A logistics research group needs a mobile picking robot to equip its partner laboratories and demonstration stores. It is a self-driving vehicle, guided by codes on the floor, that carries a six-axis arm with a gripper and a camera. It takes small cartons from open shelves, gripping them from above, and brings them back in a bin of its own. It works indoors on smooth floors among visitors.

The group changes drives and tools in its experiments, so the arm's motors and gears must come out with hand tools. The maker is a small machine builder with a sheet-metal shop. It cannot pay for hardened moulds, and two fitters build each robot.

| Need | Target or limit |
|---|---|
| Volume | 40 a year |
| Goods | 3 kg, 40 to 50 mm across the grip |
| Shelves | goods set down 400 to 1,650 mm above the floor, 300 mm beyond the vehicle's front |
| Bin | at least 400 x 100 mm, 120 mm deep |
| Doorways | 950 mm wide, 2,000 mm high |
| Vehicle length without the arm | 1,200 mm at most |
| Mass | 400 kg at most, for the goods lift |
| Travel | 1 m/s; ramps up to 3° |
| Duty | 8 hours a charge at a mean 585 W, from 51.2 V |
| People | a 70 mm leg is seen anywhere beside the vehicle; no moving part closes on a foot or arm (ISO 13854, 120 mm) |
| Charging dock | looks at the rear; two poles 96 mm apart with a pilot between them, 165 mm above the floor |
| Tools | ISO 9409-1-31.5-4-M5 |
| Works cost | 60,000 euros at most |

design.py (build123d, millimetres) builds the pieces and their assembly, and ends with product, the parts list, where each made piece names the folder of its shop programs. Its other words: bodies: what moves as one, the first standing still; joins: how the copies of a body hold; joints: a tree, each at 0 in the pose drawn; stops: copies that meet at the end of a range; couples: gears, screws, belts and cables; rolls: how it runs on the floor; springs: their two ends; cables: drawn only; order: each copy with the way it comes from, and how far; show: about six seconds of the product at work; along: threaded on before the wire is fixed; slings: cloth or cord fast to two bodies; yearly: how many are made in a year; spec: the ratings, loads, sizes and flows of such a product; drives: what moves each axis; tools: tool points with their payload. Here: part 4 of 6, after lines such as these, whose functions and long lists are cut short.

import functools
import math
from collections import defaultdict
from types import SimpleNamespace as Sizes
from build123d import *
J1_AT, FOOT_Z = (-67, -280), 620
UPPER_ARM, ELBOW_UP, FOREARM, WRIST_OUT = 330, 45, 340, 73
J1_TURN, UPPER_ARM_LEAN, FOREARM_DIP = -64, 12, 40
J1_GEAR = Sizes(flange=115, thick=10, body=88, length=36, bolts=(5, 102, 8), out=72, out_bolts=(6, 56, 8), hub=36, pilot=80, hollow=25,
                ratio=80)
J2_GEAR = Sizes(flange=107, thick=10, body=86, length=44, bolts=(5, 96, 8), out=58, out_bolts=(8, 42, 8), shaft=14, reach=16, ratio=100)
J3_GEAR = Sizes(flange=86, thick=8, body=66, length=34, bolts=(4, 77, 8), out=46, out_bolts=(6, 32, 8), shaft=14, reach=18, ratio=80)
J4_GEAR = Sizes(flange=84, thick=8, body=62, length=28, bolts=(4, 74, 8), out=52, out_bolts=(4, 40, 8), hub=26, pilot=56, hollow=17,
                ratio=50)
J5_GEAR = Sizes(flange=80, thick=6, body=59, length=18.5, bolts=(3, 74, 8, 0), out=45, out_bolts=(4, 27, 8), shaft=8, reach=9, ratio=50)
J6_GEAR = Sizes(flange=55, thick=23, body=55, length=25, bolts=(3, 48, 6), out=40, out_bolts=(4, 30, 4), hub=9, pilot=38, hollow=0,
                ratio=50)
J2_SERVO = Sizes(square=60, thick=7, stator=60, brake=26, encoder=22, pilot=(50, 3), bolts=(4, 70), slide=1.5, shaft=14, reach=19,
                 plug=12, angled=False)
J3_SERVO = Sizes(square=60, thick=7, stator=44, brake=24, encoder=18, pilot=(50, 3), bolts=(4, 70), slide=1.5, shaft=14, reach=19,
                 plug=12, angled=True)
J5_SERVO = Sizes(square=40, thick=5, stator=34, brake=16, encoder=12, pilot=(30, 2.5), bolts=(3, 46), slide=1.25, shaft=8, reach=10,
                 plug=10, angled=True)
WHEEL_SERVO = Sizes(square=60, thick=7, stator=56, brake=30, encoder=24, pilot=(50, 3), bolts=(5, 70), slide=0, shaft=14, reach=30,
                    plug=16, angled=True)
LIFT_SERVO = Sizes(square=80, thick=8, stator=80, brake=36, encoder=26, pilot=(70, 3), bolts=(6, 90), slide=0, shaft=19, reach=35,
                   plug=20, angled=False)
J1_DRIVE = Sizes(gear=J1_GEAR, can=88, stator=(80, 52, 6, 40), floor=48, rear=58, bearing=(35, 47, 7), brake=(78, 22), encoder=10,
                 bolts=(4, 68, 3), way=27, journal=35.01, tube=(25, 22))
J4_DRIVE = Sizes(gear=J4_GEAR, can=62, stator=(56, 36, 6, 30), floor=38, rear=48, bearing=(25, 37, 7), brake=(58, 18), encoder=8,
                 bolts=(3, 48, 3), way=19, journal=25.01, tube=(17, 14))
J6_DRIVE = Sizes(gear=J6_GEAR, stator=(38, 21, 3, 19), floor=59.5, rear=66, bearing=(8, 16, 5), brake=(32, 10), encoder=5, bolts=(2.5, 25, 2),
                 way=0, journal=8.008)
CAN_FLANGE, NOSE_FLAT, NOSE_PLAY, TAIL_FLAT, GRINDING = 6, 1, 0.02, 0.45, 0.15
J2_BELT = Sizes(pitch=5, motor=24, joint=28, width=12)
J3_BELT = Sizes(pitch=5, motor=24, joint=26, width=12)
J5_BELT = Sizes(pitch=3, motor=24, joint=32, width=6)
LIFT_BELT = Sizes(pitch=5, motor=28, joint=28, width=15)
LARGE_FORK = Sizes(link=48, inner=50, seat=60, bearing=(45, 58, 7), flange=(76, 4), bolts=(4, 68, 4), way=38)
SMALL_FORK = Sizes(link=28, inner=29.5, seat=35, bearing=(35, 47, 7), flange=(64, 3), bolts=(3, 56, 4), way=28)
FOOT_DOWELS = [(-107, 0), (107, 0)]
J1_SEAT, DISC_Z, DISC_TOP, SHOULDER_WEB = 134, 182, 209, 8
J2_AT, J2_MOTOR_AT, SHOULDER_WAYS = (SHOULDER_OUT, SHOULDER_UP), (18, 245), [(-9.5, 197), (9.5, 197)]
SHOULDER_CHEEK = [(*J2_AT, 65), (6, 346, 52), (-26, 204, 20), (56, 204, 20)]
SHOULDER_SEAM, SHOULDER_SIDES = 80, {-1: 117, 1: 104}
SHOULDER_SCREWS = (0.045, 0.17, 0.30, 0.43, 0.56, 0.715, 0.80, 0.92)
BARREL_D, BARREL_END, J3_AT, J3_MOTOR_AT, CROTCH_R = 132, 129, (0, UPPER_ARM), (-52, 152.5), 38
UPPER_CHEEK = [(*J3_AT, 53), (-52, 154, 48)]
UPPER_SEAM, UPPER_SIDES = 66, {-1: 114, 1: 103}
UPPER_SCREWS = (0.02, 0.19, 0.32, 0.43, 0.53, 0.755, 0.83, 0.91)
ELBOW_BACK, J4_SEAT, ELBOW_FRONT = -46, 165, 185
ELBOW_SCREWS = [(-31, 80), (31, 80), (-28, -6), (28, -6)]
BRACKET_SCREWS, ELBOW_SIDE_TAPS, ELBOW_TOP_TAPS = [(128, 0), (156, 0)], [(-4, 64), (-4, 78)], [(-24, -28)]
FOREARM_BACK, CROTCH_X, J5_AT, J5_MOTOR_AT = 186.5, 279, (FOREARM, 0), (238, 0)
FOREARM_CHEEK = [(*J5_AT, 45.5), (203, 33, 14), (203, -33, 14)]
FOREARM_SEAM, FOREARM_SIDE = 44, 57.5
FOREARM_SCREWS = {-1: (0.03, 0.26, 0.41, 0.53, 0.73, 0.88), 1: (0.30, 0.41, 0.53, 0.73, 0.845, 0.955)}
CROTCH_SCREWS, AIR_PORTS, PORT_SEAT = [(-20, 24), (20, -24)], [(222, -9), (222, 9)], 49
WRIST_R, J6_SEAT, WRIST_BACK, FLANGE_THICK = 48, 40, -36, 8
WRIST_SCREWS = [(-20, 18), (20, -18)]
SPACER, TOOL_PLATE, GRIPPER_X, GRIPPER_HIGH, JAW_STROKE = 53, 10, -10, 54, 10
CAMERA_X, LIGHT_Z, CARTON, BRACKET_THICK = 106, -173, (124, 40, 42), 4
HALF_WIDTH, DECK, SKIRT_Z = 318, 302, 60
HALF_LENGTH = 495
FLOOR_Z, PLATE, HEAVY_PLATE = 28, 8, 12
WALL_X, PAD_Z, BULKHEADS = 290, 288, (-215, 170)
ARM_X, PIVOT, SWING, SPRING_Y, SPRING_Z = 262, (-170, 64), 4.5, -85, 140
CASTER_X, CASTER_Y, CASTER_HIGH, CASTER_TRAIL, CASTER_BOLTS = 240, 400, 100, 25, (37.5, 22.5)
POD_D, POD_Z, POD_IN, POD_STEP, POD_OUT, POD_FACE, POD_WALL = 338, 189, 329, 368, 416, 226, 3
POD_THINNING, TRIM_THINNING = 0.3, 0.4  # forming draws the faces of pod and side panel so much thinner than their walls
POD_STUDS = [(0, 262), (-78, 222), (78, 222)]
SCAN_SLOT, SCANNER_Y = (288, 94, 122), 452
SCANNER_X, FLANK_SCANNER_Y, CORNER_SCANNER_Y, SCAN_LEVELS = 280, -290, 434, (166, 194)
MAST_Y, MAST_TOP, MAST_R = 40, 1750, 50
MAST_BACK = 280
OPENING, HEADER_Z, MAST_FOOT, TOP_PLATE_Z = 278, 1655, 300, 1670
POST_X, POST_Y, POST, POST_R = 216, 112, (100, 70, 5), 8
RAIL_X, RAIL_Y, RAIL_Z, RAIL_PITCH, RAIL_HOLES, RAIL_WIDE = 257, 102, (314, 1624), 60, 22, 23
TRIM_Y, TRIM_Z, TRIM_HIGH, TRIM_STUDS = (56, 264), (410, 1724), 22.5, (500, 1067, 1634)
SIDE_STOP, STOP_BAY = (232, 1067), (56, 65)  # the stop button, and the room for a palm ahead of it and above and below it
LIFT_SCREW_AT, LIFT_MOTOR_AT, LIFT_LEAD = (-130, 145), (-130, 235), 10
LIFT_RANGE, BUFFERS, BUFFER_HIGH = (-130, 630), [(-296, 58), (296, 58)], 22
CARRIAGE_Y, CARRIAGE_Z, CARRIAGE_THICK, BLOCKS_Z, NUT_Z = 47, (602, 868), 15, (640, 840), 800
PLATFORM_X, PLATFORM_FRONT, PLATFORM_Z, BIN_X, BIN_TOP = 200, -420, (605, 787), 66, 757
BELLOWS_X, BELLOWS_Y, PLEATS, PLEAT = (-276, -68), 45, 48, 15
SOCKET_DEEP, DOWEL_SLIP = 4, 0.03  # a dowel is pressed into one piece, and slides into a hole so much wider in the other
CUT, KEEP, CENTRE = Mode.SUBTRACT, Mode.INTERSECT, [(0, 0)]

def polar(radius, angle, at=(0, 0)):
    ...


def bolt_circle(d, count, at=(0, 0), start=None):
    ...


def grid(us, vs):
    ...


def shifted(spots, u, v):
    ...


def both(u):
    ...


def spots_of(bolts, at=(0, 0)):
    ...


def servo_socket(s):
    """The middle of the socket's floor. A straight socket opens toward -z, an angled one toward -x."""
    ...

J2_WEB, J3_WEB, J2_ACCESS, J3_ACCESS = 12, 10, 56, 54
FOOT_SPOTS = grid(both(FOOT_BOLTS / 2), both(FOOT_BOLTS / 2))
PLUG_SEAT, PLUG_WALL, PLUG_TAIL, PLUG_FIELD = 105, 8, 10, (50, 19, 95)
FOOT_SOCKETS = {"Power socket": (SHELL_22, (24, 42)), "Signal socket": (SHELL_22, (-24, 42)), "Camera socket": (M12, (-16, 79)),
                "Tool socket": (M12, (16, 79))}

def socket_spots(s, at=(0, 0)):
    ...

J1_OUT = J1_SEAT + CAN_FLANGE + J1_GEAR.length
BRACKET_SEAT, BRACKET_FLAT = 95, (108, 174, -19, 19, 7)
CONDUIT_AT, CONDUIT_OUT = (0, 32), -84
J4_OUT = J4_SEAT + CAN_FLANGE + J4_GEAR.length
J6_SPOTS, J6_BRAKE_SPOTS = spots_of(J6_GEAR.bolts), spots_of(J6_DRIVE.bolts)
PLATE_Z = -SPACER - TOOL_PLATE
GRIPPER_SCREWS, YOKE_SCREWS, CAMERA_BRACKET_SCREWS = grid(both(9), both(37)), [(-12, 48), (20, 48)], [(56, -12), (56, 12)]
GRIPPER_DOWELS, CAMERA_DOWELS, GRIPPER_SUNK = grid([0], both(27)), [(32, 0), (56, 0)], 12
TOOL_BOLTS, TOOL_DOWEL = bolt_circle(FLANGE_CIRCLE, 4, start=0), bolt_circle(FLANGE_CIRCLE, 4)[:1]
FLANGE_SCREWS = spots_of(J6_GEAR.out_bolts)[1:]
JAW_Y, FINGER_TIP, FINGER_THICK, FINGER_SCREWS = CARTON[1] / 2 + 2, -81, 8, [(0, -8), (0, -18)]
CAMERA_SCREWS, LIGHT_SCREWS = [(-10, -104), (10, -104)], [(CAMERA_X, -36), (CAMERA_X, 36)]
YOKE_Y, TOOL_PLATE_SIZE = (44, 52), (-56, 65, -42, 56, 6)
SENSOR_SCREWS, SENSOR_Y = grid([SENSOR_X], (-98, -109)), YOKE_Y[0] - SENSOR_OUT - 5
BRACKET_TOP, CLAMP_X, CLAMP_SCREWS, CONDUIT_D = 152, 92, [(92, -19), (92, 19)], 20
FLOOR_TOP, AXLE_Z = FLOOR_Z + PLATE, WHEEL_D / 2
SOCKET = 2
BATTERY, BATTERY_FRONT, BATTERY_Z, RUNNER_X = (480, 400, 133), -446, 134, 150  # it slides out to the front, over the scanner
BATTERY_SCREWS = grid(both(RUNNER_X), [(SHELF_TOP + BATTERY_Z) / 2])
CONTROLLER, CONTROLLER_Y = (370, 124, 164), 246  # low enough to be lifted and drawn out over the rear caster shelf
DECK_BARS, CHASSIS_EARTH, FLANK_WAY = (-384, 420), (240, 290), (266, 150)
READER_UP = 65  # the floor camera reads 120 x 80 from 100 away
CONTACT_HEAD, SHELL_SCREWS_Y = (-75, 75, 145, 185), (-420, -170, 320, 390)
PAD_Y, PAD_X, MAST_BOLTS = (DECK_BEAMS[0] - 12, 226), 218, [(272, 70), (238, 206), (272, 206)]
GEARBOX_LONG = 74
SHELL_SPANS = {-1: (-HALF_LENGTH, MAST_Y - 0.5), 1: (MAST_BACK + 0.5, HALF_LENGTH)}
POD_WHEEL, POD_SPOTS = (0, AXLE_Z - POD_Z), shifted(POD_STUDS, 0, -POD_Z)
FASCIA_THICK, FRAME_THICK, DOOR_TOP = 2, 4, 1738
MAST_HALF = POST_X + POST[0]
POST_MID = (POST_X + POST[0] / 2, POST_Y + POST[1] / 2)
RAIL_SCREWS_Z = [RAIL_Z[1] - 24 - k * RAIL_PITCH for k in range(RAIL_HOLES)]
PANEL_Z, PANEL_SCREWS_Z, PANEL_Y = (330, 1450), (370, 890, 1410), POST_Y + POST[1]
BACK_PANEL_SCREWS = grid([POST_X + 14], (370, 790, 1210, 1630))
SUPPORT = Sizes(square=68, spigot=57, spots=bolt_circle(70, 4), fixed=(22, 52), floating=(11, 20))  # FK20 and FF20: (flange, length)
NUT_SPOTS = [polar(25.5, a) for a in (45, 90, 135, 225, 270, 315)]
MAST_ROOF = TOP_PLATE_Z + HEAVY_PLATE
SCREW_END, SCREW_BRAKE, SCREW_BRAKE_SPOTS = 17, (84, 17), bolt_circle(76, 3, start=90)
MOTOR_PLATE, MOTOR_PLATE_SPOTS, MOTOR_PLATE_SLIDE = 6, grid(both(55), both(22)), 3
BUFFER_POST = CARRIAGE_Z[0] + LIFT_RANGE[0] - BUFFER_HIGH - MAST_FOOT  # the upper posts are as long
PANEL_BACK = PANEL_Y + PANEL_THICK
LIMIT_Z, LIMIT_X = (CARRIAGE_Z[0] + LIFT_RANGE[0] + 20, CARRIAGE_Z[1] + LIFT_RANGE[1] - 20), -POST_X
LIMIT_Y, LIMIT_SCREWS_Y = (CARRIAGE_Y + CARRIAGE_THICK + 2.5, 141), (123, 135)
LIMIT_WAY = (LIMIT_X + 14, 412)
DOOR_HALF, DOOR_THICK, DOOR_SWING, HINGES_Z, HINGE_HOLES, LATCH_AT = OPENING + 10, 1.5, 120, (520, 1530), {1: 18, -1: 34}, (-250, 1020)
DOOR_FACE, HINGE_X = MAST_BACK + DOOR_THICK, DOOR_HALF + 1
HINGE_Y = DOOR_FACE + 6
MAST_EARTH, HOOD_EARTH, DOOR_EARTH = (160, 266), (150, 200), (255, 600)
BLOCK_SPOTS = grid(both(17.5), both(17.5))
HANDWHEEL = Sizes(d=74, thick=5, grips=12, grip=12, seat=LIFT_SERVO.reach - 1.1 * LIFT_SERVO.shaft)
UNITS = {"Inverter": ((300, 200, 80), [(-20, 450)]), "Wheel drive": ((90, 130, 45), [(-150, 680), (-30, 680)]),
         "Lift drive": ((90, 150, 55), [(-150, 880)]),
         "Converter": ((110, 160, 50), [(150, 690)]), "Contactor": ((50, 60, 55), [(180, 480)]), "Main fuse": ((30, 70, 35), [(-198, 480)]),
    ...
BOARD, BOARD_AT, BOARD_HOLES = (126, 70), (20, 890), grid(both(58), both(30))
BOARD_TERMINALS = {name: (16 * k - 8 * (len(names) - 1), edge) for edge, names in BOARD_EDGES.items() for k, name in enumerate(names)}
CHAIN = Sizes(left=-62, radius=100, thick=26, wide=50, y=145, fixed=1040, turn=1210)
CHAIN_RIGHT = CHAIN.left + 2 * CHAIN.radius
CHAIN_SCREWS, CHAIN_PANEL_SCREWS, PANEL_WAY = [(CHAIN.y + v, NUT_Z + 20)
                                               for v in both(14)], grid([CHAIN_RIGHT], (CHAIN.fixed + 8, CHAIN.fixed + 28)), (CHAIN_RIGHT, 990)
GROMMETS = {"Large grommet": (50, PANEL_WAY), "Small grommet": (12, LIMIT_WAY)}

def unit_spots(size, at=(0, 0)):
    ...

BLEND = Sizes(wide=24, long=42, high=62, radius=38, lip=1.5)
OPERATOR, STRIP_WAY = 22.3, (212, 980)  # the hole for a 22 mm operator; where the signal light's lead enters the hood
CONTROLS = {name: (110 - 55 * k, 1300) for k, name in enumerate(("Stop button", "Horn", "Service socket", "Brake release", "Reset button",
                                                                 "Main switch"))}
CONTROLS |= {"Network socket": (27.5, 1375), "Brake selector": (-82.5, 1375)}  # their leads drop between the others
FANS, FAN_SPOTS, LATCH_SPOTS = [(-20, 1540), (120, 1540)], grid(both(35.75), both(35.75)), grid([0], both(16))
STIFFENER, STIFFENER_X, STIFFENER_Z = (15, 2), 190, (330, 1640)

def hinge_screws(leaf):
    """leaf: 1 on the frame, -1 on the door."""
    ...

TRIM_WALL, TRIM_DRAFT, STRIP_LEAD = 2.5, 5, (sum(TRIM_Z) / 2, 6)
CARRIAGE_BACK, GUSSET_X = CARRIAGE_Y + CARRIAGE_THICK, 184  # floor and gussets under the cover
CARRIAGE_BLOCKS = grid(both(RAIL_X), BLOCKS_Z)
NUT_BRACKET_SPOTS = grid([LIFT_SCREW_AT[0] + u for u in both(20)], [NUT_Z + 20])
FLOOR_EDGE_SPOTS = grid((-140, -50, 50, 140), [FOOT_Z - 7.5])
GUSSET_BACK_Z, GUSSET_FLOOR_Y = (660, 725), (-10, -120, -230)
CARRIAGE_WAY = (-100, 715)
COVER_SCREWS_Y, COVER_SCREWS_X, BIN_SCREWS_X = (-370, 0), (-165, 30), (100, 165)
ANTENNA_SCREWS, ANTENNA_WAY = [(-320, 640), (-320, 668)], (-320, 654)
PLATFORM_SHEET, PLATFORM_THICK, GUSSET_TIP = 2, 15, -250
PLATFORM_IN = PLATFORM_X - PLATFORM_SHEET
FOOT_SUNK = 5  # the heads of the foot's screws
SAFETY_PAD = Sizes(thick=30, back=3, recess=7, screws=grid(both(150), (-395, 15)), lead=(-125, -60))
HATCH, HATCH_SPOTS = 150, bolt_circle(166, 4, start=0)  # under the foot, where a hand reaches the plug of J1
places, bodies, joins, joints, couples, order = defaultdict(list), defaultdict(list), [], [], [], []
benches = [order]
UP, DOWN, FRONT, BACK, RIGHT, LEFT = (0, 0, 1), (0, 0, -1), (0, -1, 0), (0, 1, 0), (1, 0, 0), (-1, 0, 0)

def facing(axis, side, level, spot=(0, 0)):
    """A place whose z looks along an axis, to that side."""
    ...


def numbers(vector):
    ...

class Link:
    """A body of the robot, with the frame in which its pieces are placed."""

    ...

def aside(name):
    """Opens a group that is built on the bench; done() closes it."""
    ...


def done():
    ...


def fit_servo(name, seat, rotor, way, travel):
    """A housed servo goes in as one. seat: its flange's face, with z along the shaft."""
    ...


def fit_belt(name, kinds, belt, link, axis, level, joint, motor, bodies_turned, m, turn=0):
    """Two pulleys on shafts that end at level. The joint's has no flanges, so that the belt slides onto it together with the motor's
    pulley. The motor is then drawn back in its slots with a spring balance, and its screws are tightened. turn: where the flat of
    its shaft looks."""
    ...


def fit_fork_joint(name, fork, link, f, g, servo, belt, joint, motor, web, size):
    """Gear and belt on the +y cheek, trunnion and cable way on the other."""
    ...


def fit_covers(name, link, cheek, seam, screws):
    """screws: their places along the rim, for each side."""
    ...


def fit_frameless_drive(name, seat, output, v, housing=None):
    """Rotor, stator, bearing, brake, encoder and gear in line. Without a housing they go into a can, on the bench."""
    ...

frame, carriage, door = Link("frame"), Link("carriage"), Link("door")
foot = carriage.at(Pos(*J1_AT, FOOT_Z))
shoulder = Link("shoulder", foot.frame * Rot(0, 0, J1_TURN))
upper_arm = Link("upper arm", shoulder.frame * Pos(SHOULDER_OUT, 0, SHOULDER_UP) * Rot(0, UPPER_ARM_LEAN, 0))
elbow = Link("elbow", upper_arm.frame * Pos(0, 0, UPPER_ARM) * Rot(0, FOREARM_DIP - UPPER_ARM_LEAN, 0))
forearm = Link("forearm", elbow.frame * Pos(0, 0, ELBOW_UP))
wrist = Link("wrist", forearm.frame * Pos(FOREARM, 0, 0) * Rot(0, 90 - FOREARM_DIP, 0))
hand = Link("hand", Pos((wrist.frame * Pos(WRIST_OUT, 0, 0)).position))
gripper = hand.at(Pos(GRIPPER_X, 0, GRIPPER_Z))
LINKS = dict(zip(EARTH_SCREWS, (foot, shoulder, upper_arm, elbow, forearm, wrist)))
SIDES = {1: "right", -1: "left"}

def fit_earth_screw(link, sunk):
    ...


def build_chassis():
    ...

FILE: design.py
def build_mast():
    aside("mast")
    base = frame.put("Mast foot", UP, 10, Pos(0, 0, PAD_Z))
    posts = [frame.put(f"{word.title()} post", UP, 10, Pos(side * POST_MID[0], POST_MID[1], 0), weld=base) for side, word in SIDES.items()]
    for side, post in zip(SIDES, posts):
        frame.put("Rail bed", FRONT, 80, Pos(side * RAIL_X, RAIL_Y, 0), weld=post)
    frame.put("Mast top", UP, 10, Pos(0, 0, TOP_PLATE_Z), weld=posts)
    frame.put("Back panel", FRONT, 80)
    frame.button(4, 6, "y", -1, POST_Y - 1.5, BACK_PANEL_SCREWS)
    covered = [z for z in RAIL_SCREWS_Z if any(abs(z - at) < 50 for at in BLOCKS_Z)]
    for side in SIDES:
        _, *blocks = frame.step(FRONT, 50, frame.copy("Guide rail", Pos(side * RAIL_X, RAIL_Y, 0)),
                                *(carriage.copy("Rail block", Pos(side * RAIL_X, RAIL_Y, z)) for z in BLOCKS_Z))
        for heights in ([z for z in RAIL_SCREWS_Z if z not in covered], covered):
            frame.screw(6, 20, "y", -1, RAIL_Y - 13, grid([side * RAIL_X], heights))
        benches[-1][-1]["aside"] = {copy: [0, 0, 400] for copy in blocks}
    frame.step(UP, 60, done())
    for way, bolts in ((-1, MAST_BOLTS[:1]), (1, MAST_BOLTS[1:])):
        frame.screw(10, 25, "z", 1, MAST_FOOT, [(side * u, v) for u, v in bolts for side in SIDES], then=(0, way * 120, 0))

    spindle, nut, fixed = Link("lift screw", Pos(*LIFT_SCREW_AT, 0)), carriage.at(Pos(*LIFT_SCREW_AT, NUT_Z)), frame.at(Pos(*LIFT_SCREW_AT, 0))
    aside("ball screw")
    pair = spindle.step(UP, 10, spindle.copy("Ball screw"), nut.copy("Ball nut"))
    nut.put("Nut bracket", UP, 920)
    nut.screw(6, 25, "z", -1, -12, NUT_SPOTS)
    fixed.step(UP, 100, fixed.copy("Fixed bearing unit", Pos(0, 0, TOP_PLATE_Z)),
               spindle.copy("Fixed bearing inner rings", Pos(0, 0, TOP_PLATE_Z)))
    low = fixed.step(DOWN, 30, fixed.copy("Floating bearing unit", Pos(0, 0, MAST_FOOT)),
                     spindle.copy("Floating bearing inner ring", Pos(0, 0, MAST_FOOT + 6)))
    joins.append([low[1], pair[0], "press"])
    frame.step(FRONT, 160, done())
    for way, pick in ((-1, slice(2, 4)), (1, slice(0, 2))):
        fixed.screw(6, 30, "z", -1, TOP_PLATE_Z - SUPPORT.fixed[0], SUPPORT.spots[pick], sunk=40, then=(0, way * 160, 0))
        fixed.screw(6, 20, "z", 1, MAST_FOOT + SUPPORT.floating[0], SUPPORT.spots[pick], sunk=20, then=(0, way * 160, 0))
    spindle.put("Lock nut", UP, 50, Pos(0, 0, TOP_PLATE_Z))
    fixed.step(UP, 40, fixed.copy("Screw brake", Pos(0, 0, MAST_ROOF)), spindle.copy("Screw brake disc", Pos(0, 0, MAST_ROOF)))
    fixed.screw(4, 25, "z", 1, MAST_ROOF + SCREW_BRAKE[1], SCREW_BRAKE_SPOTS)
    fixed.hinge("lift screw", "lift screw", (0, 0, TOP_PLATE_Z - 26))
    couples.append({"follows": "lift screw", "drive": "lift", "ratio": -360 / LIFT_LEAD, "between": list(pair), "unit": True})
    motor = frame.at(Pos(*LIFT_MOTOR_AT, MAST_ROOF))
    aside("lift motor")
    motor.put("Motor plate", UP, 10)
    _, shaft, *_ = fit_servo("Lift", motor, "lift rotor", DOWN, 45)
    motor.screw(6, 16, "z", -1, -LIFT_SERVO.thick, bolt_circle(LIFT_SERVO.bolts[1], 4))
    motor.step(BACK, 100, done())
    motor.screw(6, 16, "z", 1, MOTOR_PLATE, MOTOR_PLATE_SPOTS, washers=True)
    Link("lift rotor", motor.frame).put("Handwheel", UP, 30, Pos(0, 0, HANDWHEEL.seat), glue=shaft)
    fit_belt("Lift", ("Lift screw", "Lift"), LIFT_BELT, frame, "z", MAST_ROOF + LIFT_SERVO.reach, LIFT_SCREW_AT, LIFT_MOTOR_AT,
             ("lift screw", "lift rotor"), 5)
    for side, level in ((1, MAST_FOOT), (-1, TOP_PLATE_Z)):
        for name, out in (("Buffer post", 0), ("Buffer", BUFFER_POST)):
            frame.step((0, 0, side), 15, *(frame.copy(name, facing("z", side, level + side * out, at)) for at in BUFFERS))
    for z in LIMIT_Z:
        frame.put("Limit switch", FRONT, 110, Pos(LIMIT_X, 0, z))
        frame.screw(4, 16, "x", 1, LIMIT_X + 12, grid(LIMIT_SCREWS_Y, [z]))

    carriage.put("Drag chain moving end", BACK, 170)
    carriage.screw(4, 12, "x", 1, CHAIN.left - CHAIN.thick / 2 + 2, CHAIN_SCREWS, sunk=30, then=(0, 170, 0))
    aside("electrical panel")
    panel = frame.put("Electrical panel", BACK, 10, Pos(0, PANEL_Y, 0))
    for name, (_, at) in GROMMETS.items():
        frame.put(name, BACK, 10, facing("y", 1, PANEL_Y, at), snap=panel)
    frame.put("Drag chain fixed end", FRONT, 20)
    frame.screw(4, 12, "y", 1, PANEL_BACK, CHAIN_PANEL_SCREWS)
    for name, (size, spots) in UNITS.items():
        for at in spots:
            frame.put(name, BACK, 100, Pos(at[0], PANEL_BACK, at[1]))
            frame.button(4, 6, "y", 1, PANEL_BACK + 2, unit_spots(size, at))
    feet_at = shifted(BOARD_HOLES, *BOARD_AT)
    frame.step(BACK, 10, *(frame.copy("Board standoff", facing("y", 1, PANEL_BACK, s)) for s in feet_at))
    frame.put("Distribution board", BACK, 20, facing("y", 1, PANEL_BACK + 10, BOARD_AT))
    frame.button(3, 8, "y", 1, PANEL_BACK + 11.6, feet_at)
    frame.step(BACK, 170, done())
    frame.screw(5, 10, "y", 1, PANEL_BACK, grid(both(POST_MID[0]), PANEL_SCREWS_Z))
    frame.screw(6, 12, "z", 1, MAST_FOOT, [MAST_EARTH])


def build_platform():
    aside("platform")
    carriage.put("Carriage plate", UP, 10, Pos(0, CARRIAGE_Y, 0))
    floor = carriage.put("Platform floor", FRONT, 10, Pos(0, 0, FOOT_Z))
    carriage.screw(6, 30, "y", 1, CARRIAGE_BACK, FLOOR_EDGE_SPOTS)
    for x in both(GUSSET_X + 6):
        carriage.put("Gusset", UP, 20, Pos(x, 0, 0))
        carriage.screw(6, 30, "y", 1, CARRIAGE_BACK, grid([x], GUSSET_BACK_Z))
        carriage.screw(6, 30, "z", -1, FOOT_Z - 15, grid([x], GUSSET_FLOOR_Y))
    foot.dowels(6, 20, UP, -12, FOOT_DOWELS, floor)
    foot.put("Foot", UP, 30)
    foot.screw(10, 25, "z", -1, FOOT_SUNK - PLATFORM_THICK, FOOT_SPOTS, sunk=FOOT_SUNK)
    fit_earth_screw("foot", 140)
    for name, (s, at) in FOOT_SOCKETS.items():
        foot.put(name, BACK, 20, facing("y", 1, PLUG_SEAT, at))
        foot.screw(3, 8, "y", 1, PLUG_SEAT + 2, socket_spots(s, at), "Button screw", sunk=20, then=(0, 0, 160))
    carriage.step(FRONT, 60, done())
    carriage.screw(6, 16, "y", -1, CARRIAGE_Y + 7, [s for at in CARRIAGE_BLOCKS for s in shifted(BLOCK_SPOTS, *at)])
    joints.append({"name": "lift", "type": "slide", "on": "frame", "moves": "carriage", "at": [0, RAIL_Y - 15, sum(BLOCKS_Z) / 2],
                   "axis": UP, "range": LIFT_RANGE})
    edge = FOOT_Z - 7.5
    aside("platform cover")
    carriage.put("Platform cover", UP, 10)
    carriage.put("Antenna", LEFT, 10, Pos(-PLATFORM_X, 0, 0))
    carriage.screw(3, 12, "x", -1, -PLATFORM_X - 4, ANTENNA_SCREWS)
    carriage.nuts(3, "x", 1, -PLATFORM_IN, ANTENNA_SCREWS)
    carriage.step(UP, 240, done())
    carriage.put("Bin wall", UP, 240)
    for side, across in ((-1, COVER_SCREWS_X), (1, BIN_SCREWS_X)):
        carriage.button(4, 10, "y", -1, PLATFORM_FRONT, grid(across, [edge]))
        carriage.button(4, 10, "x", side, side * PLATFORM_X, grid([COVER_SCREWS_Y[0], -60], [edge]))
    carriage.screw(8, 30, "y", -1, CARRIAGE_Y, NUT_BRACKET_SPOTS)
    # The ends hold by self-adhesive hook-and-loop tape, and pull off for greasing the screw and the left rail
    frame.put("Lower bellows", FRONT, 30, Pos(0, BELLOWS_Y, MAST_FOOT), glue=["Mast foot-1", "Carriage plate-1"])
    frame.put("Upper bellows", FRONT, 30, Pos(0, BELLOWS_Y, CARRIAGE_Z[1]), glue=["Mast top-1", "Carriage plate-1"])


def put_with_seals(link, name, seal, way, travel):
    aside(link.body)
    body = link.put(name, UP, 10)
    for side in both(1):
        link.put(seal, (0, side, 0), 10, facing("y", side, side * LARGE_FORK.link), glue=body)
    link.step(way, travel, done())


def build_arm():
    fit_frameless_drive("J1", foot.at(Pos(0, 0, J1_SEAT + CAN_FLANGE) * Rot(0, 0, 90)), shoulder.at(Pos(0, 0, J1_SEAT + CAN_FLANGE)),
                        J1_DRIVE)
    foot.put("Hatch cover", DOWN, 60, facing("z", -1, -PLATFORM_THICK), then=(0, -400, 0))
    foot.screw(4, 10, "z", -1, -PLATFORM_THICK - 1.5, HATCH_SPOTS, "Button screw", sunk=50, then=(0, -400, 0))
    underside = carriage.at(Pos(0, 0, FOOT_Z - PLATFORM_THICK))
    underside.put("Safety pad", DOWN, 30, then=(0, -480, 0))
    underside.screw(5, 12, "z", -1, -SAFETY_PAD.back, SAFETY_PAD.screws, "Button screw", sunk=50, then=(0, -480, 0))
    body = shoulder.put("Shoulder", UP, 30)
    fit_earth_screw("shoulder", 20)
    shoulder.screw(6, 16, "z", 1, J1_OUT + SHOULDER_WEB, spots_of(J1_GEAR.out_bolts))
    shoulder.put("Shoulder lid", UP, 10, Pos(0, 0, DISC_TOP - 3), glue=body)  # bedded in sealant, and prised out for service
    shoulder.put("Motor sleeve", RIGHT, 110, facing("y", -1, LARGE_FORK.inner, J2_MOTOR_AT), glue=body)
    foot.hinge("J1", "shoulder", (0, 0, J1_OUT), range=[-170 - J1_TURN - 90, 170 - J1_TURN - 90])

    put_with_seals(upper_arm, "Upper arm", "J2 face seal", UP, 160)
    fit_fork_joint("J2", shoulder, upper_arm, LARGE_FORK, J2_GEAR, J2_SERVO, J2_BELT, J2_AT, J2_MOTOR_AT, J2_WEB, "Large")
    fit_earth_screw("upper arm", 80)
    upper_arm.hinge("J2", "upper arm", axis=BACK)
    joints[-1].update(on="shoulder", range=[-80 - UPPER_ARM_LEAN, 135 - UPPER_ARM_LEAN])

    bent = math.radians(FOREARM_DIP - UPPER_ARM_LEAN)
    put_with_seals(elbow, "Elbow", "J3 face seal", (-math.sin(bent), 0, math.cos(bent)), 140)
    fit_fork_joint("J3", upper_arm, elbow, LARGE_FORK, J3_GEAR, J3_SERVO, J3_BELT, J3_AT, J3_MOTOR_AT, J3_WEB, "Large")
    fit_earth_screw("elbow", 90)
    upper_arm.hinge("J3", "elbow", (0, 0, UPPER_ARM), BACK, range=[-175 - FOREARM_DIP + UPPER_ARM_LEAN, 73 - FOREARM_DIP + UPPER_ARM_LEAN])

    fit_frameless_drive("J4", elbow.at(facing("x", 1, J4_SEAT + CAN_FLANGE, (0, ELBOW_UP)) * Rot(0, 0, -90)),
                        forearm.at(facing("x", 1, J4_SEAT + CAN_FLANGE)), J4_DRIVE)
    forearm.put("Forearm", RIGHT, 30)
    forearm.screw(4, 16, "x", 1, J4_OUT + 8, spots_of(J4_GEAR.out_bolts))
    fit_earth_screw("forearm", 10)
    forearm.put("Crotch plate", RIGHT, 120, facing("x", 1, CROTCH_X))
    forearm.button(3, 8, "x", 1, CROTCH_X + 1.5, CROTCH_SCREWS)
    forearm.step(UP, 10, *(forearm.copy("Air fitting", Pos(*at, PORT_SEAT)) for at in AIR_PORTS))
    elbow.hinge("J4", "forearm", (J4_OUT, 0, ELBOW_UP), RIGHT, range=[-190, 190])

    body = forearm.step(RIGHT, 110, wrist.copy("Wrist"))[0]
    fit_fork_joint("J5", forearm, wrist, SMALL_FORK, J5_GEAR, J5_SERVO, J5_BELT, J5_AT, J5_MOTOR_AT, 5, "Small")
    forearm.hinge("J5", "wrist", (FOREARM, 0, 0), BACK, range=[-120 - 90 + FOREARM_DIP, 120 - 90 + FOREARM_DIP])

    wrist.put("J6 shaft guard", RIGHT, 70, glue=body)
    seat = wrist.at(facing("x", 1, J6_SEAT))
    fit_frameless_drive("J6", seat, hand.at(Location(Plane((0, 0, WRIST_OUT - J6_SEAT), BACK, DOWN))), J6_DRIVE, body)
    seat.screw(3, 25, "z", 1, J6_GEAR.length - 6, J6_SPOTS)
    wrist.hinge("J6", "hand", (WRIST_OUT - FLANGE_THICK, 0, 0), RIGHT, range=[-360, 360])
    fit_earth_screw("wrist", 0)
    wrist.put("Wrist cap", LEFT, 8, then=(0, 0, 90))
    wrist.screw(3, 8, "x", -1, WRIST_BACK - 3, WRIST_SCREWS)

    fit_covers("Shoulder", shoulder, SHOULDER_CHEEK, SHOULDER_SEAM, dict.fromkeys(SIDES, SHOULDER_SCREWS))
    fit_covers("Upper arm", upper_arm, UPPER_CHEEK, UPPER_SEAM, dict.fromkeys(SIDES, UPPER_SCREWS))
    fit_covers("Forearm", forearm, FOREARM_CHEEK, FOREARM_SEAM, FOREARM_SCREWS)
    cover = elbow.put("Elbow cover", LEFT, 50)
    elbow.screw(3, 10, "x", -1, ELBOW_BACK - 4, ELBOW_SCREWS, sunk=40)
    elbow.put("Conduit gland", LEFT, 20, facing("x", -1, CONDUIT_OUT, CONDUIT_AT), glue=cover)
    elbow.put("Conduit bracket", UP, 10)
    elbow.screw(4, 12, "z", 1, BRACKET_SEAT + BRACKET_THICK, BRACKET_SCREWS)
    elbow.put("Conduit clamp", UP, 10)
    elbow.screw(3, 8, "z", 1, BRACKET_TOP + 4, CLAMP_SCREWS)


def build_tool():
    hand.diamond_pin(5, 10, DOWN, FLANGE_THICK - 2.5, *TOOL_DOWEL, *CENTRE, "J6 flexspline-1")
    hand.put("Tool flange", DOWN, 20)
    hand.screw(4, 12, "z", -1, 4.5, FLANGE_SCREWS)
    aside("tool spacer")
    spacer = hand.put("Tool spacer", UP, 10)
    for way, tip in ((UP, 5), (DOWN, -SPACER - 5)):
        hand.diamond_pin(5, 10, way, tip, *TOOL_DOWEL, *CENTRE, spacer)
    hand.step(DOWN, 15, done())
    aside("tool plate")
    plate = hand.put("Tool plate", UP, 10)
    hand.dowels(4, 12, DOWN, PLATE_Z - BRACKET_THICK, shifted(GRIPPER_DOWELS, GRIPPER_X, 0) + CAMERA_DOWELS[:1], plate)
    hand.diamond_pin(4, 12, DOWN, PLATE_Z - BRACKET_THICK, *CAMERA_DOWELS[::-1], plate)
    hand.put("Sensor yoke", DOWN, 20)
    hand.screw(3, 16, "z", 1, -SPACER, YOKE_SCREWS)
    hand.step(FRONT, 10, *(hand.copy("Sensor standoff", facing("y", -1, YOKE_Y[0], s)) for s in SENSOR_SCREWS))
    hand.put("Goods sensor", FRONT, 10)
    hand.button(3, 16, "y", -1, SENSOR_Y - 5, SENSOR_SCREWS)
    hand.step(DOWN, 15, done())
    hand.screw(5, 65, "z", -1, PLATE_Z + 5.5, TOOL_BOLTS)
    jaws = [Link(f"{word} jaw", gripper.frame * Rot(0, 0, turn)) for word, turn in (("rear", 0), ("front", 180))]
    parts = gripper.step(DOWN, 20, gripper.copy("Gripper"), *(jaw.copy("Gripper jaw") for jaw in jaws),
                         Link("gripper rotor", gripper.frame).copy("Gripper rotor"))
    gripper.hinge("gripper rotor", "gripper rotor")
    gripper.screw(4, 50, "z", -1, GRIPPER_SUNK, GRIPPER_SCREWS, sunk=GRIPPER_SUNK)
    for jaw, name in zip(jaws, ("grip", "front jaw")):
        finger = jaw.put("Finger", BACK, 10)
        jaw.button(4, 16, "y", 1, JAW_Y + FINGER_THICK, FINGER_SCREWS)
        jaw.put("Finger pad", DOWN, 20, glue=finger)
        # Without the carton a jaw closes 2 further, which is its reserve for squeezing
        joints.append({"name": name, "type": "slide", "on": "hand", "moves": jaw.body, "at": jaw.spot(0, JAW_Y, 6), "axis": jaw.way(BACK),
                       "range": [0, JAW_STROKE]})
    turn = 360 / (8 * math.pi)
    couples.append({"follows": "gripper rotor", "drive": "grip", "ratio": turn, "between": [parts[3], parts[1]], "unit": True})
    couples.append({"follows": "front jaw", "drive": "gripper rotor", "ratio": 1 / turn, "between": [parts[2], parts[3]], "unit": True})
    aside("camera")
    hand.put("Camera", UP, 10)
    hand.put("Camera lens", DOWN, 10, Pos(CAMERA_X, 0, 0))
    hand.put("Camera bracket", LEFT, 70)
    hand.button(3, 8, "x", -1, CAMERA_X - 14.5 - BRACKET_THICK, CAMERA_SCREWS)
    hand.put("Ring light", DOWN, 10, Pos(CAMERA_X, 0, LIGHT_Z))
    hand.screw(3, 10, "z", 1, LIGHT_Z + BRACKET_THICK, LIGHT_SCREWS)
    hand.step(DOWN, 20, done())
    hand.screw(4, 12, "z", -1, PLATE_Z - BRACKET_THICK, CAMERA_BRACKET_SCREWS)
    gripper.put("Carton", DOWN, 30)


def build_door():
    aside("door")
    sheet = door.put("Door", BACK, 10, Pos(0, MAST_BACK, 0))
    for x, turn in ((STIFFENER_X, -90), (-STIFFENER_X, 180)):
        door.put("Door stiffener", FRONT, 20, Pos(x, MAST_BACK, 0) * Rot(0, 0, turn), glue=sheet)
    door.button(5, 12, "y", 1, DOOR_FACE, [DOOR_EARTH])
    door.nuts(5, "y", -1, MAST_BACK, [DOOR_EARTH])
    for at in FANS:
        fan = door.at(facing("y", 1, MAST_BACK, at))
        fan.put("Fan", DOWN, 10)
        fan.button(4, 10, "z", 1, DOOR_THICK, FAN_SPOTS)
    for name, at in CONTROLS.items():
        switch = door.at(facing("y", 1, DOOR_FACE, at))
        switch.put(f"{name} contacts", DOWN, 15)
        switch.put(name, UP, 15)
    latch = door.at(facing("y", 1, MAST_BACK, LATCH_AT))
    housing, cam = latch.step(DOWN, 15, latch.copy("Latch"), Link("latch", latch.frame).copy("Latch cam"))
    latch.button(4, 10, "z", 1, DOOR_THICK, LATCH_SPOTS)
    for z in HINGES_Z:
        pin = Pos(HINGE_X, HINGE_Y, z)
        door.step(BACK, 20, frame.copy("Frame hinge leaf", pin), door.copy("Door hinge leaf", pin))
    door.button(5, 12, "y", 1, DOOR_FACE + 4, hinge_screws(-1))
    door.nuts(5, "y", -1, MAST_BACK, hinge_screws(-1))
    frame.step(RIGHT, 14.5, done(), then=(0, 60, 0))
    frame.button(5, 12, "y", 1, MAST_BACK + 4, hinge_screws(1))
    frame.hinge("door", "door", (HINGE_X, HINGE_Y, sum(HINGES_Z) / 2), DOWN, range=[0, DOOR_SWING], after={"latch": 90},
                holds_by=[cam, "Door frame-1"])
    latch.hinge("latch", "latch", holds_by=[cam, housing])


def build_covers():
    aside("hood")
    front = frame.put("Mast fascia", UP, 10, Pos(0, MAST_Y, 0))
    halves = [frame.put(f"{word.title()} mast casing", (side, 0, 0), 30, weld=front) for side, word in SIDES.items()]
    joins.append([*halves, "weld"])
    frame.put("Door frame", BACK, 10, Pos(0, MAST_BACK - FRAME_THICK, 0), weld=halves)
    frame.button(5, 12, "z", 1, MAST_TOP, [HOOD_EARTH])
    frame.nuts(5, "z", -1, MAST_TOP - 1.5, [HOOD_EARTH])
    frame.step(UP, 1720, done())
    for side in SIDES:
        out, studs = side * (HALF_WIDTH + 1.5), grid([POST_MID[1]], TRIM_STUDS)
        frame.step((side, 0, 0), 12, *(frame.copy("Panel standoff", facing("x", side, out, s)) for s in studs))
        frame.step(BACK, 60, *(frame.copy("Hood shim", facing("x", side, side * MAST_HALF, s)) for s in studs),
                   then=[(-side * 55, 0, 0), (0, 120, 0)])
        stop = frame.at(facing("x", side, out, SIDE_STOP))
        stop.put("Stop button contacts", DOWN, 50, then=(120, 0, 0))
        stop.put("Stop button", UP, 15)
        trim = frame.at(Location(Plane((out, 0, 0 if side > 0 else sum(TRIM_Z)), BACK, (side, 0, 0))))
        aside(f"{SIDES[side]} side panel")
        trim.put("Signal light", LEFT, 10, glue=trim.put("Side panel", UP, 10))
        trim.step(UP, 40, done())
        frame.button(5, 12, "x", side, out + side * (TRIM_HIGH - TRIM_THINNING), studs)

    for end, word, turn in ((-1, "Front", 0), (1, "Rear", 180)):
        frame.put(f"{word} bumper", (0, end, 0), 380, Rot(0, 0, turn), glue="Floor plate-1")
    frame.put("Rear shell", BACK, 250)
    frame.button(4, 10, "z", 1, DECK, grid(both(WALL_X + PLATE / 2), SHELL_SCREWS_Y[2:]))
    for side in SIDES:
        pod = frame.at(Location(Plane((side * POD_IN, 0, POD_Z), (0, side, 0), (side, 0, 0))))
        frame.step((side, 0, 0), 50, *(frame.copy("Pod stud", facing("x", side, side * (WALL_X + PLATE), s)) for s in POD_STUDS))
        aside(f"{SIDES[side]} pod")
        shell = pod.put("Pod", UP, 10)
        pod.put("Pod back", DOWN, 10, glue=shell)
        pod.step(UP, 110, done())
        pod.step(UP, 10, *(pod.copy("Pod sleeve", Pos(*s, POD_OUT - POD_IN - POD_WALL)) for s in POD_SPOTS))
        pod.button(8, 16, "z", 1, POD_OUT - POD_IN - POD_THINNING, POD_SPOTS)

    build_door()
    frame.put("Battery", FRONT, BATTERY[1] + 80)
    frame.screw(6, 16, "y", -1, BATTERY_FRONT - 4, BATTERY_SCREWS)
    shell = frame.put("Front shell", FRONT, 570)
    for x in both(OPENING + BLEND.wide / 2):
        frame.put("Mast blend", UP, 20, Pos(x, SHELL_SPANS[-1][1], DECK), glue=shell)
    frame.button(4, 10, "z", 1, DECK, grid(both(WALL_X + PLATE / 2), SHELL_SCREWS_Y[:2]))


build_chassis()
build_mast()
build_platform()
build_arm()
build_tool()
build_covers()


# ---------------------------------------------------------------- cables
# 51.2 V, 100 A  battery (with its BMS) > main fuse and isolator > contactor with precharge > bus terminals, in 16 mm2. From the bus, each
#                behind a slow fuse: inverter (63 A, 10 mm2), lift drive (32 A, 60 A peak, 6 mm2), wheel drives (20 A, 30 A peak,
#                2 x 2.5 mm2). A hybrid cable goes from each drive to its motor's winding (lift 2.5 mm2, wheels 1.5), brake and encoder;
#                the lift drive also opens the screw's brake. The charging contacts feed the BMS, 40 A in 10 mm2, and its relay keeps
#                them dead until the pilot meets the dock.
# 230 V, 7 A     inverter with 10 A, 30 mA breaker > arm controller > drag chain > sockets in the foot. The power socket's 21 contacts take
#                18 phases and three earth cores. Of the signal socket's 55, the brakes take 12, the encoders 24 with 6 screens and 2 for
#                their back-up cell, and the tool's I/O 3. Behind the sockets the harness gathers into a sleeved bundle for each of J1 to
#                J6: 600 V ETFE wires for the winding (0.75 mm2 to J3, then 0.34), the earth (0.75) and the brake, and a screened encoder
#                cable of its own. The bundles cross each joint loose on its axis, where they twist, and are tied on either side.
# Earth          inverter, arm controller, chassis, mast, hood and door each have a wire to the earth bar. The power cable's earth cores
#                go to a screw in the foot. From there each bundle's core goes to its motor's frame and to a screw in the link that holds
#                the motor, so that no bearing or gear is part of the bond; from the wrist it is under 0.1 ohm.
# 24 V, 11 A     main fuse > control fuse (10 A) > main switch > converter > distribution board, in 1.5 mm2. The board has a fuse for each
#                of: vehicle computer (with limit switches, signal lights and horn), vision computer, network switch, fans, floor camera,
#                safety controller (with scanners), tool, pendant, brake release, and the logic and brakes of the drives and the arm
#                controller, which stay awake when the contactor is open. The tool's supply (gripper, goods sensor, camera, ring light)
#                passes a safe output.
# Guarding       Five scanners: ahead, on each flank and in each rear corner. Their fields cross so near the vehicle that a 70 mm leg finds
#                no room between them. The safety controller has each wheel's speed from its drive, and chooses their fields by it;
#                standing, the fields cover the arm's reach. A warning field slows the robot. A protective field has the motors ramp
#                down, then STO and the brakes follow (SS1). The robot goes on by itself only if nothing came within 300 of the vehicle;
#                else someone may be on the deck, and it waits for the reset button.
#                The lift sinks the last 357, where the gap over the deck is under 500, at a monitored 100 mm/s. It then stops within 8
#                of the safety pad's tripping, and the pad gives 16.
# Stop circuit   three stop buttons, the bumpers and the safety pad > safety controller > SS1 of the three drives and the arm controller,
#                the tool's supply, and the board's driver for the contactor's coil. All brakes close without current, the gripper's too,
#                so the goods stay held. Only the reset button starts it again.
# Rescue         While the brake release is held, it opens the brakes that the selector names: both wheels', both of the lift's, or that
#                of one arm axis. The drives short the windings meanwhile, so that a freed axis only creeps, and the handwheel winds the
#                lift up. With a dead battery, 24 V from outside comes through the service socket, a 4 A fuse and a diode, and reaches
#                only the release and the drives' logic and brakes. The socket's other poles take the pendant's supply (1 A fuse), stop
#                button and enabling switch; its data go through the network socket.
# Signals        CAN from the vehicle computer to the three drives and the BMS, and a link to the safety controller; Ethernet from the
#                switch to both computers, the arm controller and the network socket; coaxial cable to the antenna. The camera's Ethernet
#                goes to the vision computer; the gripper's driver and the goods sensor are on the arm controller's I/O.
# A cable of several cores is one line. Ties, and the plugs that sit in the sockets, are not drawn

cables = []
WHITE, BLACK, BLACK_PLASTIC, DARK, STEEL, RUBBER = "#e9eadf paint", "#1b1b1e paint", "#1b1b1e plastic", "#242426 paint", "steel", "black rubber"
RED, ORANGE, GREY, YELLOW, GREEN = (f"{colour} rubber" for colour in ("red", "orange", "grey", "yellow", "green"))
EARTH = "#a8c020 plastic"


def cable(d, finish, *corners, radius=None):
    """A cable through corners (link, x, y, z), each rounded to three diameters or more."""
    points = [Vector(link.spot(*xyz)) for link, *xyz in corners]
    ways = [(b - a).normalized() for a, b in zip(points, points[1:])]
    through = [(corners[0][0], points[0], ways[0])]
    for (link, *_), p, a, b in zip(corners[1:], points[1:], ways, ways[1:]):
        reach = (radius or 3.1 * d) * math.tan(math.radians(a.get_angle(b)) / 2)
        through += [(link, p - a * reach, a), (link, p + b * reach, b)] if reach > 1 else [(link, p, (a + b).normalized())]
    through.append((corners[-1][0], points[-1], ways[-1]))
    cables.append({"d": d, "finish": finish, "through": [[link.body, numbers(p), numbers(way)] for link, p, way in through]})


def along(link, *points, shift=(0, 0, 0)):
    return [(link, *(a + b for a, b in zip(p, shift))) for p in points]


LANES = (322, 575, 784, 1030, 1216, 1440)  # the heights at which cables cross the electrical panel


def to_lane(x, y, z, up):
    return along(frame, (x, y, z), (x, y, min(h for h in LANES if h > z) if up else max(h for h in LANES if h < z)))

def unit(name, u, deep, top=False, k=0):
    """From a socket in a unit's underside or top to the next lane."""
    (_, high, _), spots = UNITS[name]
    return to_lane(spots[k][0] + u, PANEL_BACK + deep, spots[k][1] + (high / 2 - SOCKET) * (1 if top else -1), top)


def terminal(name, pole=0):
    u, edge = BOARD_TERMINALS[name]
    return to_lane(BOARD_AT[0] + u + 2.5 * pole, PANEL_BACK + 16, BOARD_AT[1] - edge * (BOARD[1] / 2 - 3), edge < 0)


def controller(x, y=238):
    return to_lane(x, y, FLOOR_TOP + CONTROLLER[2] + 6, True)


def from_chassis(corners, y):
    """Runs back to y, and rises through the mast's foot."""
    _, x, _, z = corners[-1]
    return corners + along(frame, (x, y, z), (x, y, LANES[0] + 12))


def wire(d, finish, a, b, trunk=None):
    """Joins two lane ends; trunk is the x at which it changes lanes."""
    cable(d, finish, *a, *(along(frame, (trunk, *a[-1][2:]), (trunk, *b[-1][2:])) if trunk else []), *b[::-1])


def from_door(x, z, k, y=MAST_BACK - 20):
    """From the underside of something on the door to the hinge, where the k-th lead hangs in a loop that lets the door swing."""
    layer, k = divmod(k, 9)
    level, side, low = LANES[4] + 40 - 4 * k, STIFFENER_X + 38 + 4.5 * k, LANES[4] - 110 - 5 * layer
    behind, back = y + 5 * layer, PANEL_BACK + 18 - 5 * layer
    return (along(door, (x, y, z), (x, y, level - 36 * layer), (side, y, level - 36 * layer), (side, behind, low))
            + along(frame, (side, back, low), (side, back, LANES[4])))


def control(name, k, u=0):
    x, z = CONTROLS[name]
    return from_door(x + u, z - 20, k)


def from_battery(x, z):
    return along(frame, (x, BATTERY_FRONT + BATTERY[1] - SOCKET, z))


def wire_power():
    cable(8, RED, *from_battery(-198, 200), (frame, -198, PANEL_BACK + 20, 200), unit("Main fuse", 0, 20)[0])
    wire(8, RUBBER, from_chassis(from_battery(198, 200), 205), unit("Bus terminals", 20, 26), 256)
    for d, finish, u, x in ((7, RED, -30, -146), (3, GREY, 0, -138), (7, RUBBER, 30, -130)):  # charging, with the pilot
        turn = CASTER_Y - 58 - 0.25 * u
        cable(d, finish, *along(frame, (u, CASTER_Y - 28, 165), (u, turn, 165), (x, turn, 208)), *from_battery(x, 208))
    wire(8, RED, unit("Main fuse", 5, 26, True), unit("Contactor", 12, 26, True))
    wire(8, RED, unit("Contactor", -12, 12, True), unit("Bus terminals", 20, 12))
    for finish, deep in ((RED, 11), (RUBBER, 27)):
        wire(7, finish, unit("Bus terminals", 9, deep), unit("Inverter", -100, deep, True))
        wire(6, finish, unit("Bus terminals", 0, deep, True), unit("Lift drive", 32, deep))
    wire(9, ORANGE, unit("Bus terminals", -6, 27), unit("Wheel drive", 25, 27))
    wire(9, ORANGE, unit("Bus terminals", -6, 11), unit("Wheel drive", 5, 11, k=1))
    wire(7, GREY, unit("Inverter", -100, 26), controller(-48, 230))
    wire(4, RED, unit("Main fuse", 5, 10, True), unit("Control fuse", -4, 27))
    wire(3.5, RED, control("Main switch", 0, -7), unit("Control fuse", 4, 12, True), -240)
    wire(3.5, RED, control("Main switch", 1, 7), unit("Converter", 30, 27, True), 98)
    wire(3.5, RUBBER, unit("Bus terminals", 18, 10, True), unit("Converter", -20, 10, True))
    for pole, finish in ((1, RED), (-1, RUBBER)):
        wire(4, finish, unit("Converter", 3 * pole - 40, 16 + 3 * pole, True), terminal("supply", pole))
    wire(4, GREY, terminal("coil"), unit("Contactor", 0, 19, True), 234)
    wire(4, GREY, terminal("safety controller"), unit("Safety controller", -26, 16))
    wire(4, GREY, terminal("tool"), unit("Safety controller", -26, 10, True))
    wire(4, GREY, terminal("vehicle computer"), unit("Vehicle computer", 50, 16))
    wire(4, GREY, terminal("vision computer"), unit("Vision computer", 50, 16), 60)
    wire(4, GREY, terminal("network switch"), unit("Network switch", -16, 16), 72)
    wire(5, GREY, terminal("drives", -1), unit("Lift drive", 36, 28, True))
    wire(5, GREY, terminal("drives", 1), controller(14, 230), 312)
    for k in range(2):
        wire(5, GREY, unit("Lift drive", 10 * k - 10, 27), unit("Wheel drive", 36, 17, True, k))
    (left, z), (right, _) = FANS
    wire(4, GREY, from_door(right + 20, z - 40, 2), terminal("fans"), 104)
    cable(4, GREY, *along(door, (left + 40, MAST_BACK - 20, z), (right - 40, MAST_BACK - 20, z)))
    wire(4, GREY, control("Service socket", 3, -8), terminal("rescue"), 134)
    wire(4, GREY, control("Service socket", 4), terminal("pendant"), 92)
    wire(4, GREY, control("Brake release", 5), terminal("release"), 128)
    (x, z), (u, v), y = CONTROLS["Brake release"], CONTROLS["Brake selector"], MAST_BACK - 20
    cable(3, GREY, *along(door, (x + 5, y, z + 20), (x + 5, y, v), (u + 15, y, v)))
    released = [(unit("Wheel drive", -10, 28, True), -214), (unit("Wheel drive", -10, 28, True, 1), -220),
                (unit("Lift drive", -24, 10, True), 4), (controller(-34, 230), -282)]
    for k, (end, trunk) in enumerate(released):
        wire(4, GREY, control("Brake selector", 10 + k, 5 * k - 7.5), end, trunk)


def wire_earth():
    """Each end is a ring terminal on bare metal, under a screw or nut of its own; the rings are not drawn."""
    wire(5, EARTH, unit("Inverter", 120, 12), unit("Earth bar", -22, 12))
    wire(5, EARTH, controller(55, 252), unit("Earth bar", -22, 26))
    wire(5, EARTH, to_lane(*MAST_EARTH, MAST_FOOT + 6, True), unit("Earth bar", -8, 18))
    wire(5, EARTH, from_chassis(along(frame, (*CHASSIS_EARTH, FLOOR_TOP + 6), (*CHASSIS_EARTH, 150), (204, CHASSIS_EARTH[1], 190)), 249),
         unit("Earth bar", 4, 18))
    x, z = DOOR_EARTH
    loop = along(door, (x, MAST_BACK - 5, z), (x, 256, z), (x, 256, z - 120)) + along(frame, (x, 220, z - 120), (x, 220, z), (x - 35, 220, z))
    wire(5, EARTH, loop + along(frame, (x - 35, 220, LANES[0] + 40), (x - 20, 216, LANES[0])), unit("Earth bar", 22, 26))
    roof = along(frame, (*HOOD_EARTH, MAST_TOP - 7), (*HOOD_EARTH, 1600), (284, 244, 1480), (284, 244, LANES[0]))
    wire(5, EARTH, roof, unit("Earth bar", 18, 10))


def wire_drives():
    for k, (side, word) in enumerate(SIDES.items()):
        (floor, _, tail), arm = servo_socket(WHEEL_SERVO), Link(f"{word} swing arm")
        x, mouth = side * (ARM_X - GEARBOX_LONG + tail), SOCKET_DEEP - floor
        plug(arm, (x, mouth, AXLE_Z), (x, mouth + 50, AXLE_Z), 20)
        motor = along(arm, (x, mouth + 50, AXLE_Z), (x, 95, AXLE_Z))
        wire(12, ORANGE, from_chassis(motor + along(frame, (side * 174, 110, 220)), 218), unit("Wheel drive", -25, 19, k=1 - k), side * 274)
    wire(14, ORANGE, to_lane(*LIFT_MOTOR_AT, MAST_ROOF + servo_socket(LIFT_SERVO)[2], False), unit("Lift drive", -10, 24, True), -254)
    (x, y), z = LIFT_SCREW_AT, MAST_ROOF + SCREW_BRAKE[1] / 2
    brake = along(frame, (x + SCREW_BRAKE[0] / 2, y, z), (-50, y, z)) + to_lane(-20, 205, z, False)
    wire(4, GREY, brake, unit("Lift drive", -34, 10, True), -230)
    wire(4, GREEN, unit("Vehicle computer", 20, 10), unit("Lift drive", 25, 10, True))
    wire(4, GREEN, unit("Lift drive", -32, 10), unit("Wheel drive", 0, 10, True))
    wire(4, GREEN, unit("Wheel drive", 24, 28, True), unit("Wheel drive", -30, 28, True, 1))
    wire(4, GREEN, from_chassis(from_battery(-146, 230), 200), unit("Vehicle computer", -48, 10), -308)
    for z, u in zip(LIMIT_Z, (-70, -58)):
        edge = PANEL_Z[1] + 20 if z > PANEL_Z[1] else LIMIT_WAY[1]
        switch = along(frame, (LIMIT_X + 6, LIMIT_Y[1], z), (LIMIT_X + 6, LIMIT_Y[1] + 12, z), (LIMIT_WAY[0], PANEL_Y - 14, edge),
                       (LIMIT_WAY[0], PANEL_Y + 15, edge))
        wire(3.5, GREY, switch, unit("Vehicle computer", u, 12), -266)


def wire_sensors():
    (way_x, way_z), rear = FLANK_WAY, CONTROLLER_Y + CONTROLLER[1] / 2 + 16

    def under_motor(x, up):
        return [(x, -70, FLOOR_TOP + 6), (x, 135, FLOOR_TOP + 6), (up, 150, 208)]
    leads = [[(15, 32 - SCANNER_Y, 66), (15, -395, 66), (58, -300, 90), (58, -125, 90), *under_motor(58, 88)],
             [(110, 6.5 - HALF_LENGTH, 48), (110, -350, 48), (66, -300, 90), (66, -125, 90), *under_motor(66, 96)],
             [(110, HALF_LENGTH - 6.5, 48), (110, rear + 6, 48), (208, rear + 6, 125)]]
    for side in SIDES:
        x = side * way_x
        leads += [[(x, FLANK_SCANNER_Y + 34, way_z), (x, -188, way_z), (side * 252, -165, 116), (side * 74, -125, 116),
                   *under_motor(side * 74, side * 110)],
                  [(x, CORNER_SCANNER_Y - 34, way_z), (x, 365, way_z), (side * 194, rear, way_z)]]
    for k, lead in enumerate(leads):  # the five scanners and the two bumpers
        wire(4.5, YELLOW, from_chassis(along(frame, *lead), 226 + 4 * k), unit("Safety controller", 5 * k - 2, 10), 288 + 3 * k)
    for u, end, trunk in ((-4, terminal("floor camera"), -248), (4, unit("Vehicle computer", -40, 27), -300)):
        camera = along(frame, (u, 0, FLOOR_TOP + READER_UP + 70), (u, 0, 220), (u - 86, 110, 220))
        wire(4.5, GREY, from_chassis(camera, 236 + u), end, trunk)
    for k, (name, u) in enumerate((("Service socket", 7), ("Reset button", 0), ("Stop button", 0))):
        wire(4, YELLOW, control(name, 6 + k, u), unit("Safety controller", 8 * k - 26, 27, True), 110 + 6 * k)
    wire(3, GREY, control("Horn", 9), unit("Vehicle computer", 70, 18, True))
    for side in SIDES:
        out, (y, z) = side * (HALF_WIDTH + 1.5 + STRIP_LEAD[1]), STRIP_WAY
        strip = along(frame, (out, TRIM_Y[0] + 0.5, STRIP_LEAD[0]), (out, 90, STRIP_LEAD[0]), (out, 150, z), (out, y, z))
        wire(3, GREY, strip + to_lane(side * 294, y, z, True), unit("Vehicle computer", 66 + 6 * side, 26))
        stop = along(frame, (side * (HALF_WIDTH - 28.5), *SIDE_STOP)) + to_lane(side * 275, *SIDE_STOP, False)
        wire(4, YELLOW, stop, unit("Safety controller", 8 + 4 * side, 27, True))
    wire(3.5, YELLOW, unit("Safety controller", -14, 27), terminal("enable"))
    wire(5, GREEN, unit("Safety controller", -14, 18, True), unit("Vehicle computer", 32, 18))
    wire(4, YELLOW, unit("Safety controller", 10, 10, True), unit("Lift drive", 10, 17, True))
    for k in range(2):  # STO there, and the wheel's speed back
        wire(5, YELLOW, unit("Safety controller", 12 * k, 22), unit("Wheel drive", 12, 20, True, k))
    wire(5, YELLOW, unit("Safety controller", 24, 27, True), controller(48, 230), 306)
    wire(4, GREEN, control("Network socket", 14), unit("Network switch", 8, 27))
    wire(5, GREEN, unit("Network switch", 0, 10), unit("Vehicle computer", 40, 10, True))
    wire(5, GREEN, unit("Network switch", -12, 20, True), unit("Vision computer", 40, 20, True))
    wire(5, GREEN, unit("Network switch", 12, 27, True), controller(30, 230), 278)


def through_chain(start, y, u):
    """From the level of the panel's grommet through the drag chain to the inside of the platform. y: its place in the chain, u: in the
    holes."""
    (c, y), (*_, behind, level) = (CHAIN, CHAIN.y + y), start[-1]
    rise = along(frame, (CHAIN_RIGHT + u, behind, level), (CHAIN_RIGHT + u, y, level), (CHAIN_RIGHT, y, c.fixed),
                 (CHAIN_RIGHT, y, c.fixed + 40))
    loop = [(frame if angle < 90 else carriage, x, y, z) for angle in range(15, 180, 30)
            for x, z in [polar(c.radius / math.cos(math.pi / 12), angle, (c.left + c.radius, c.turn))]]
    x, z = CARRIAGE_WAY[0] + u, CARRIAGE_WAY[1] + y - c.y
    return start + rise + loop + along(carriage, (c.left, y, NUT_Z + 40), (c.left, y, NUT_Z - 22), (x, y, z), (x, -10, z))
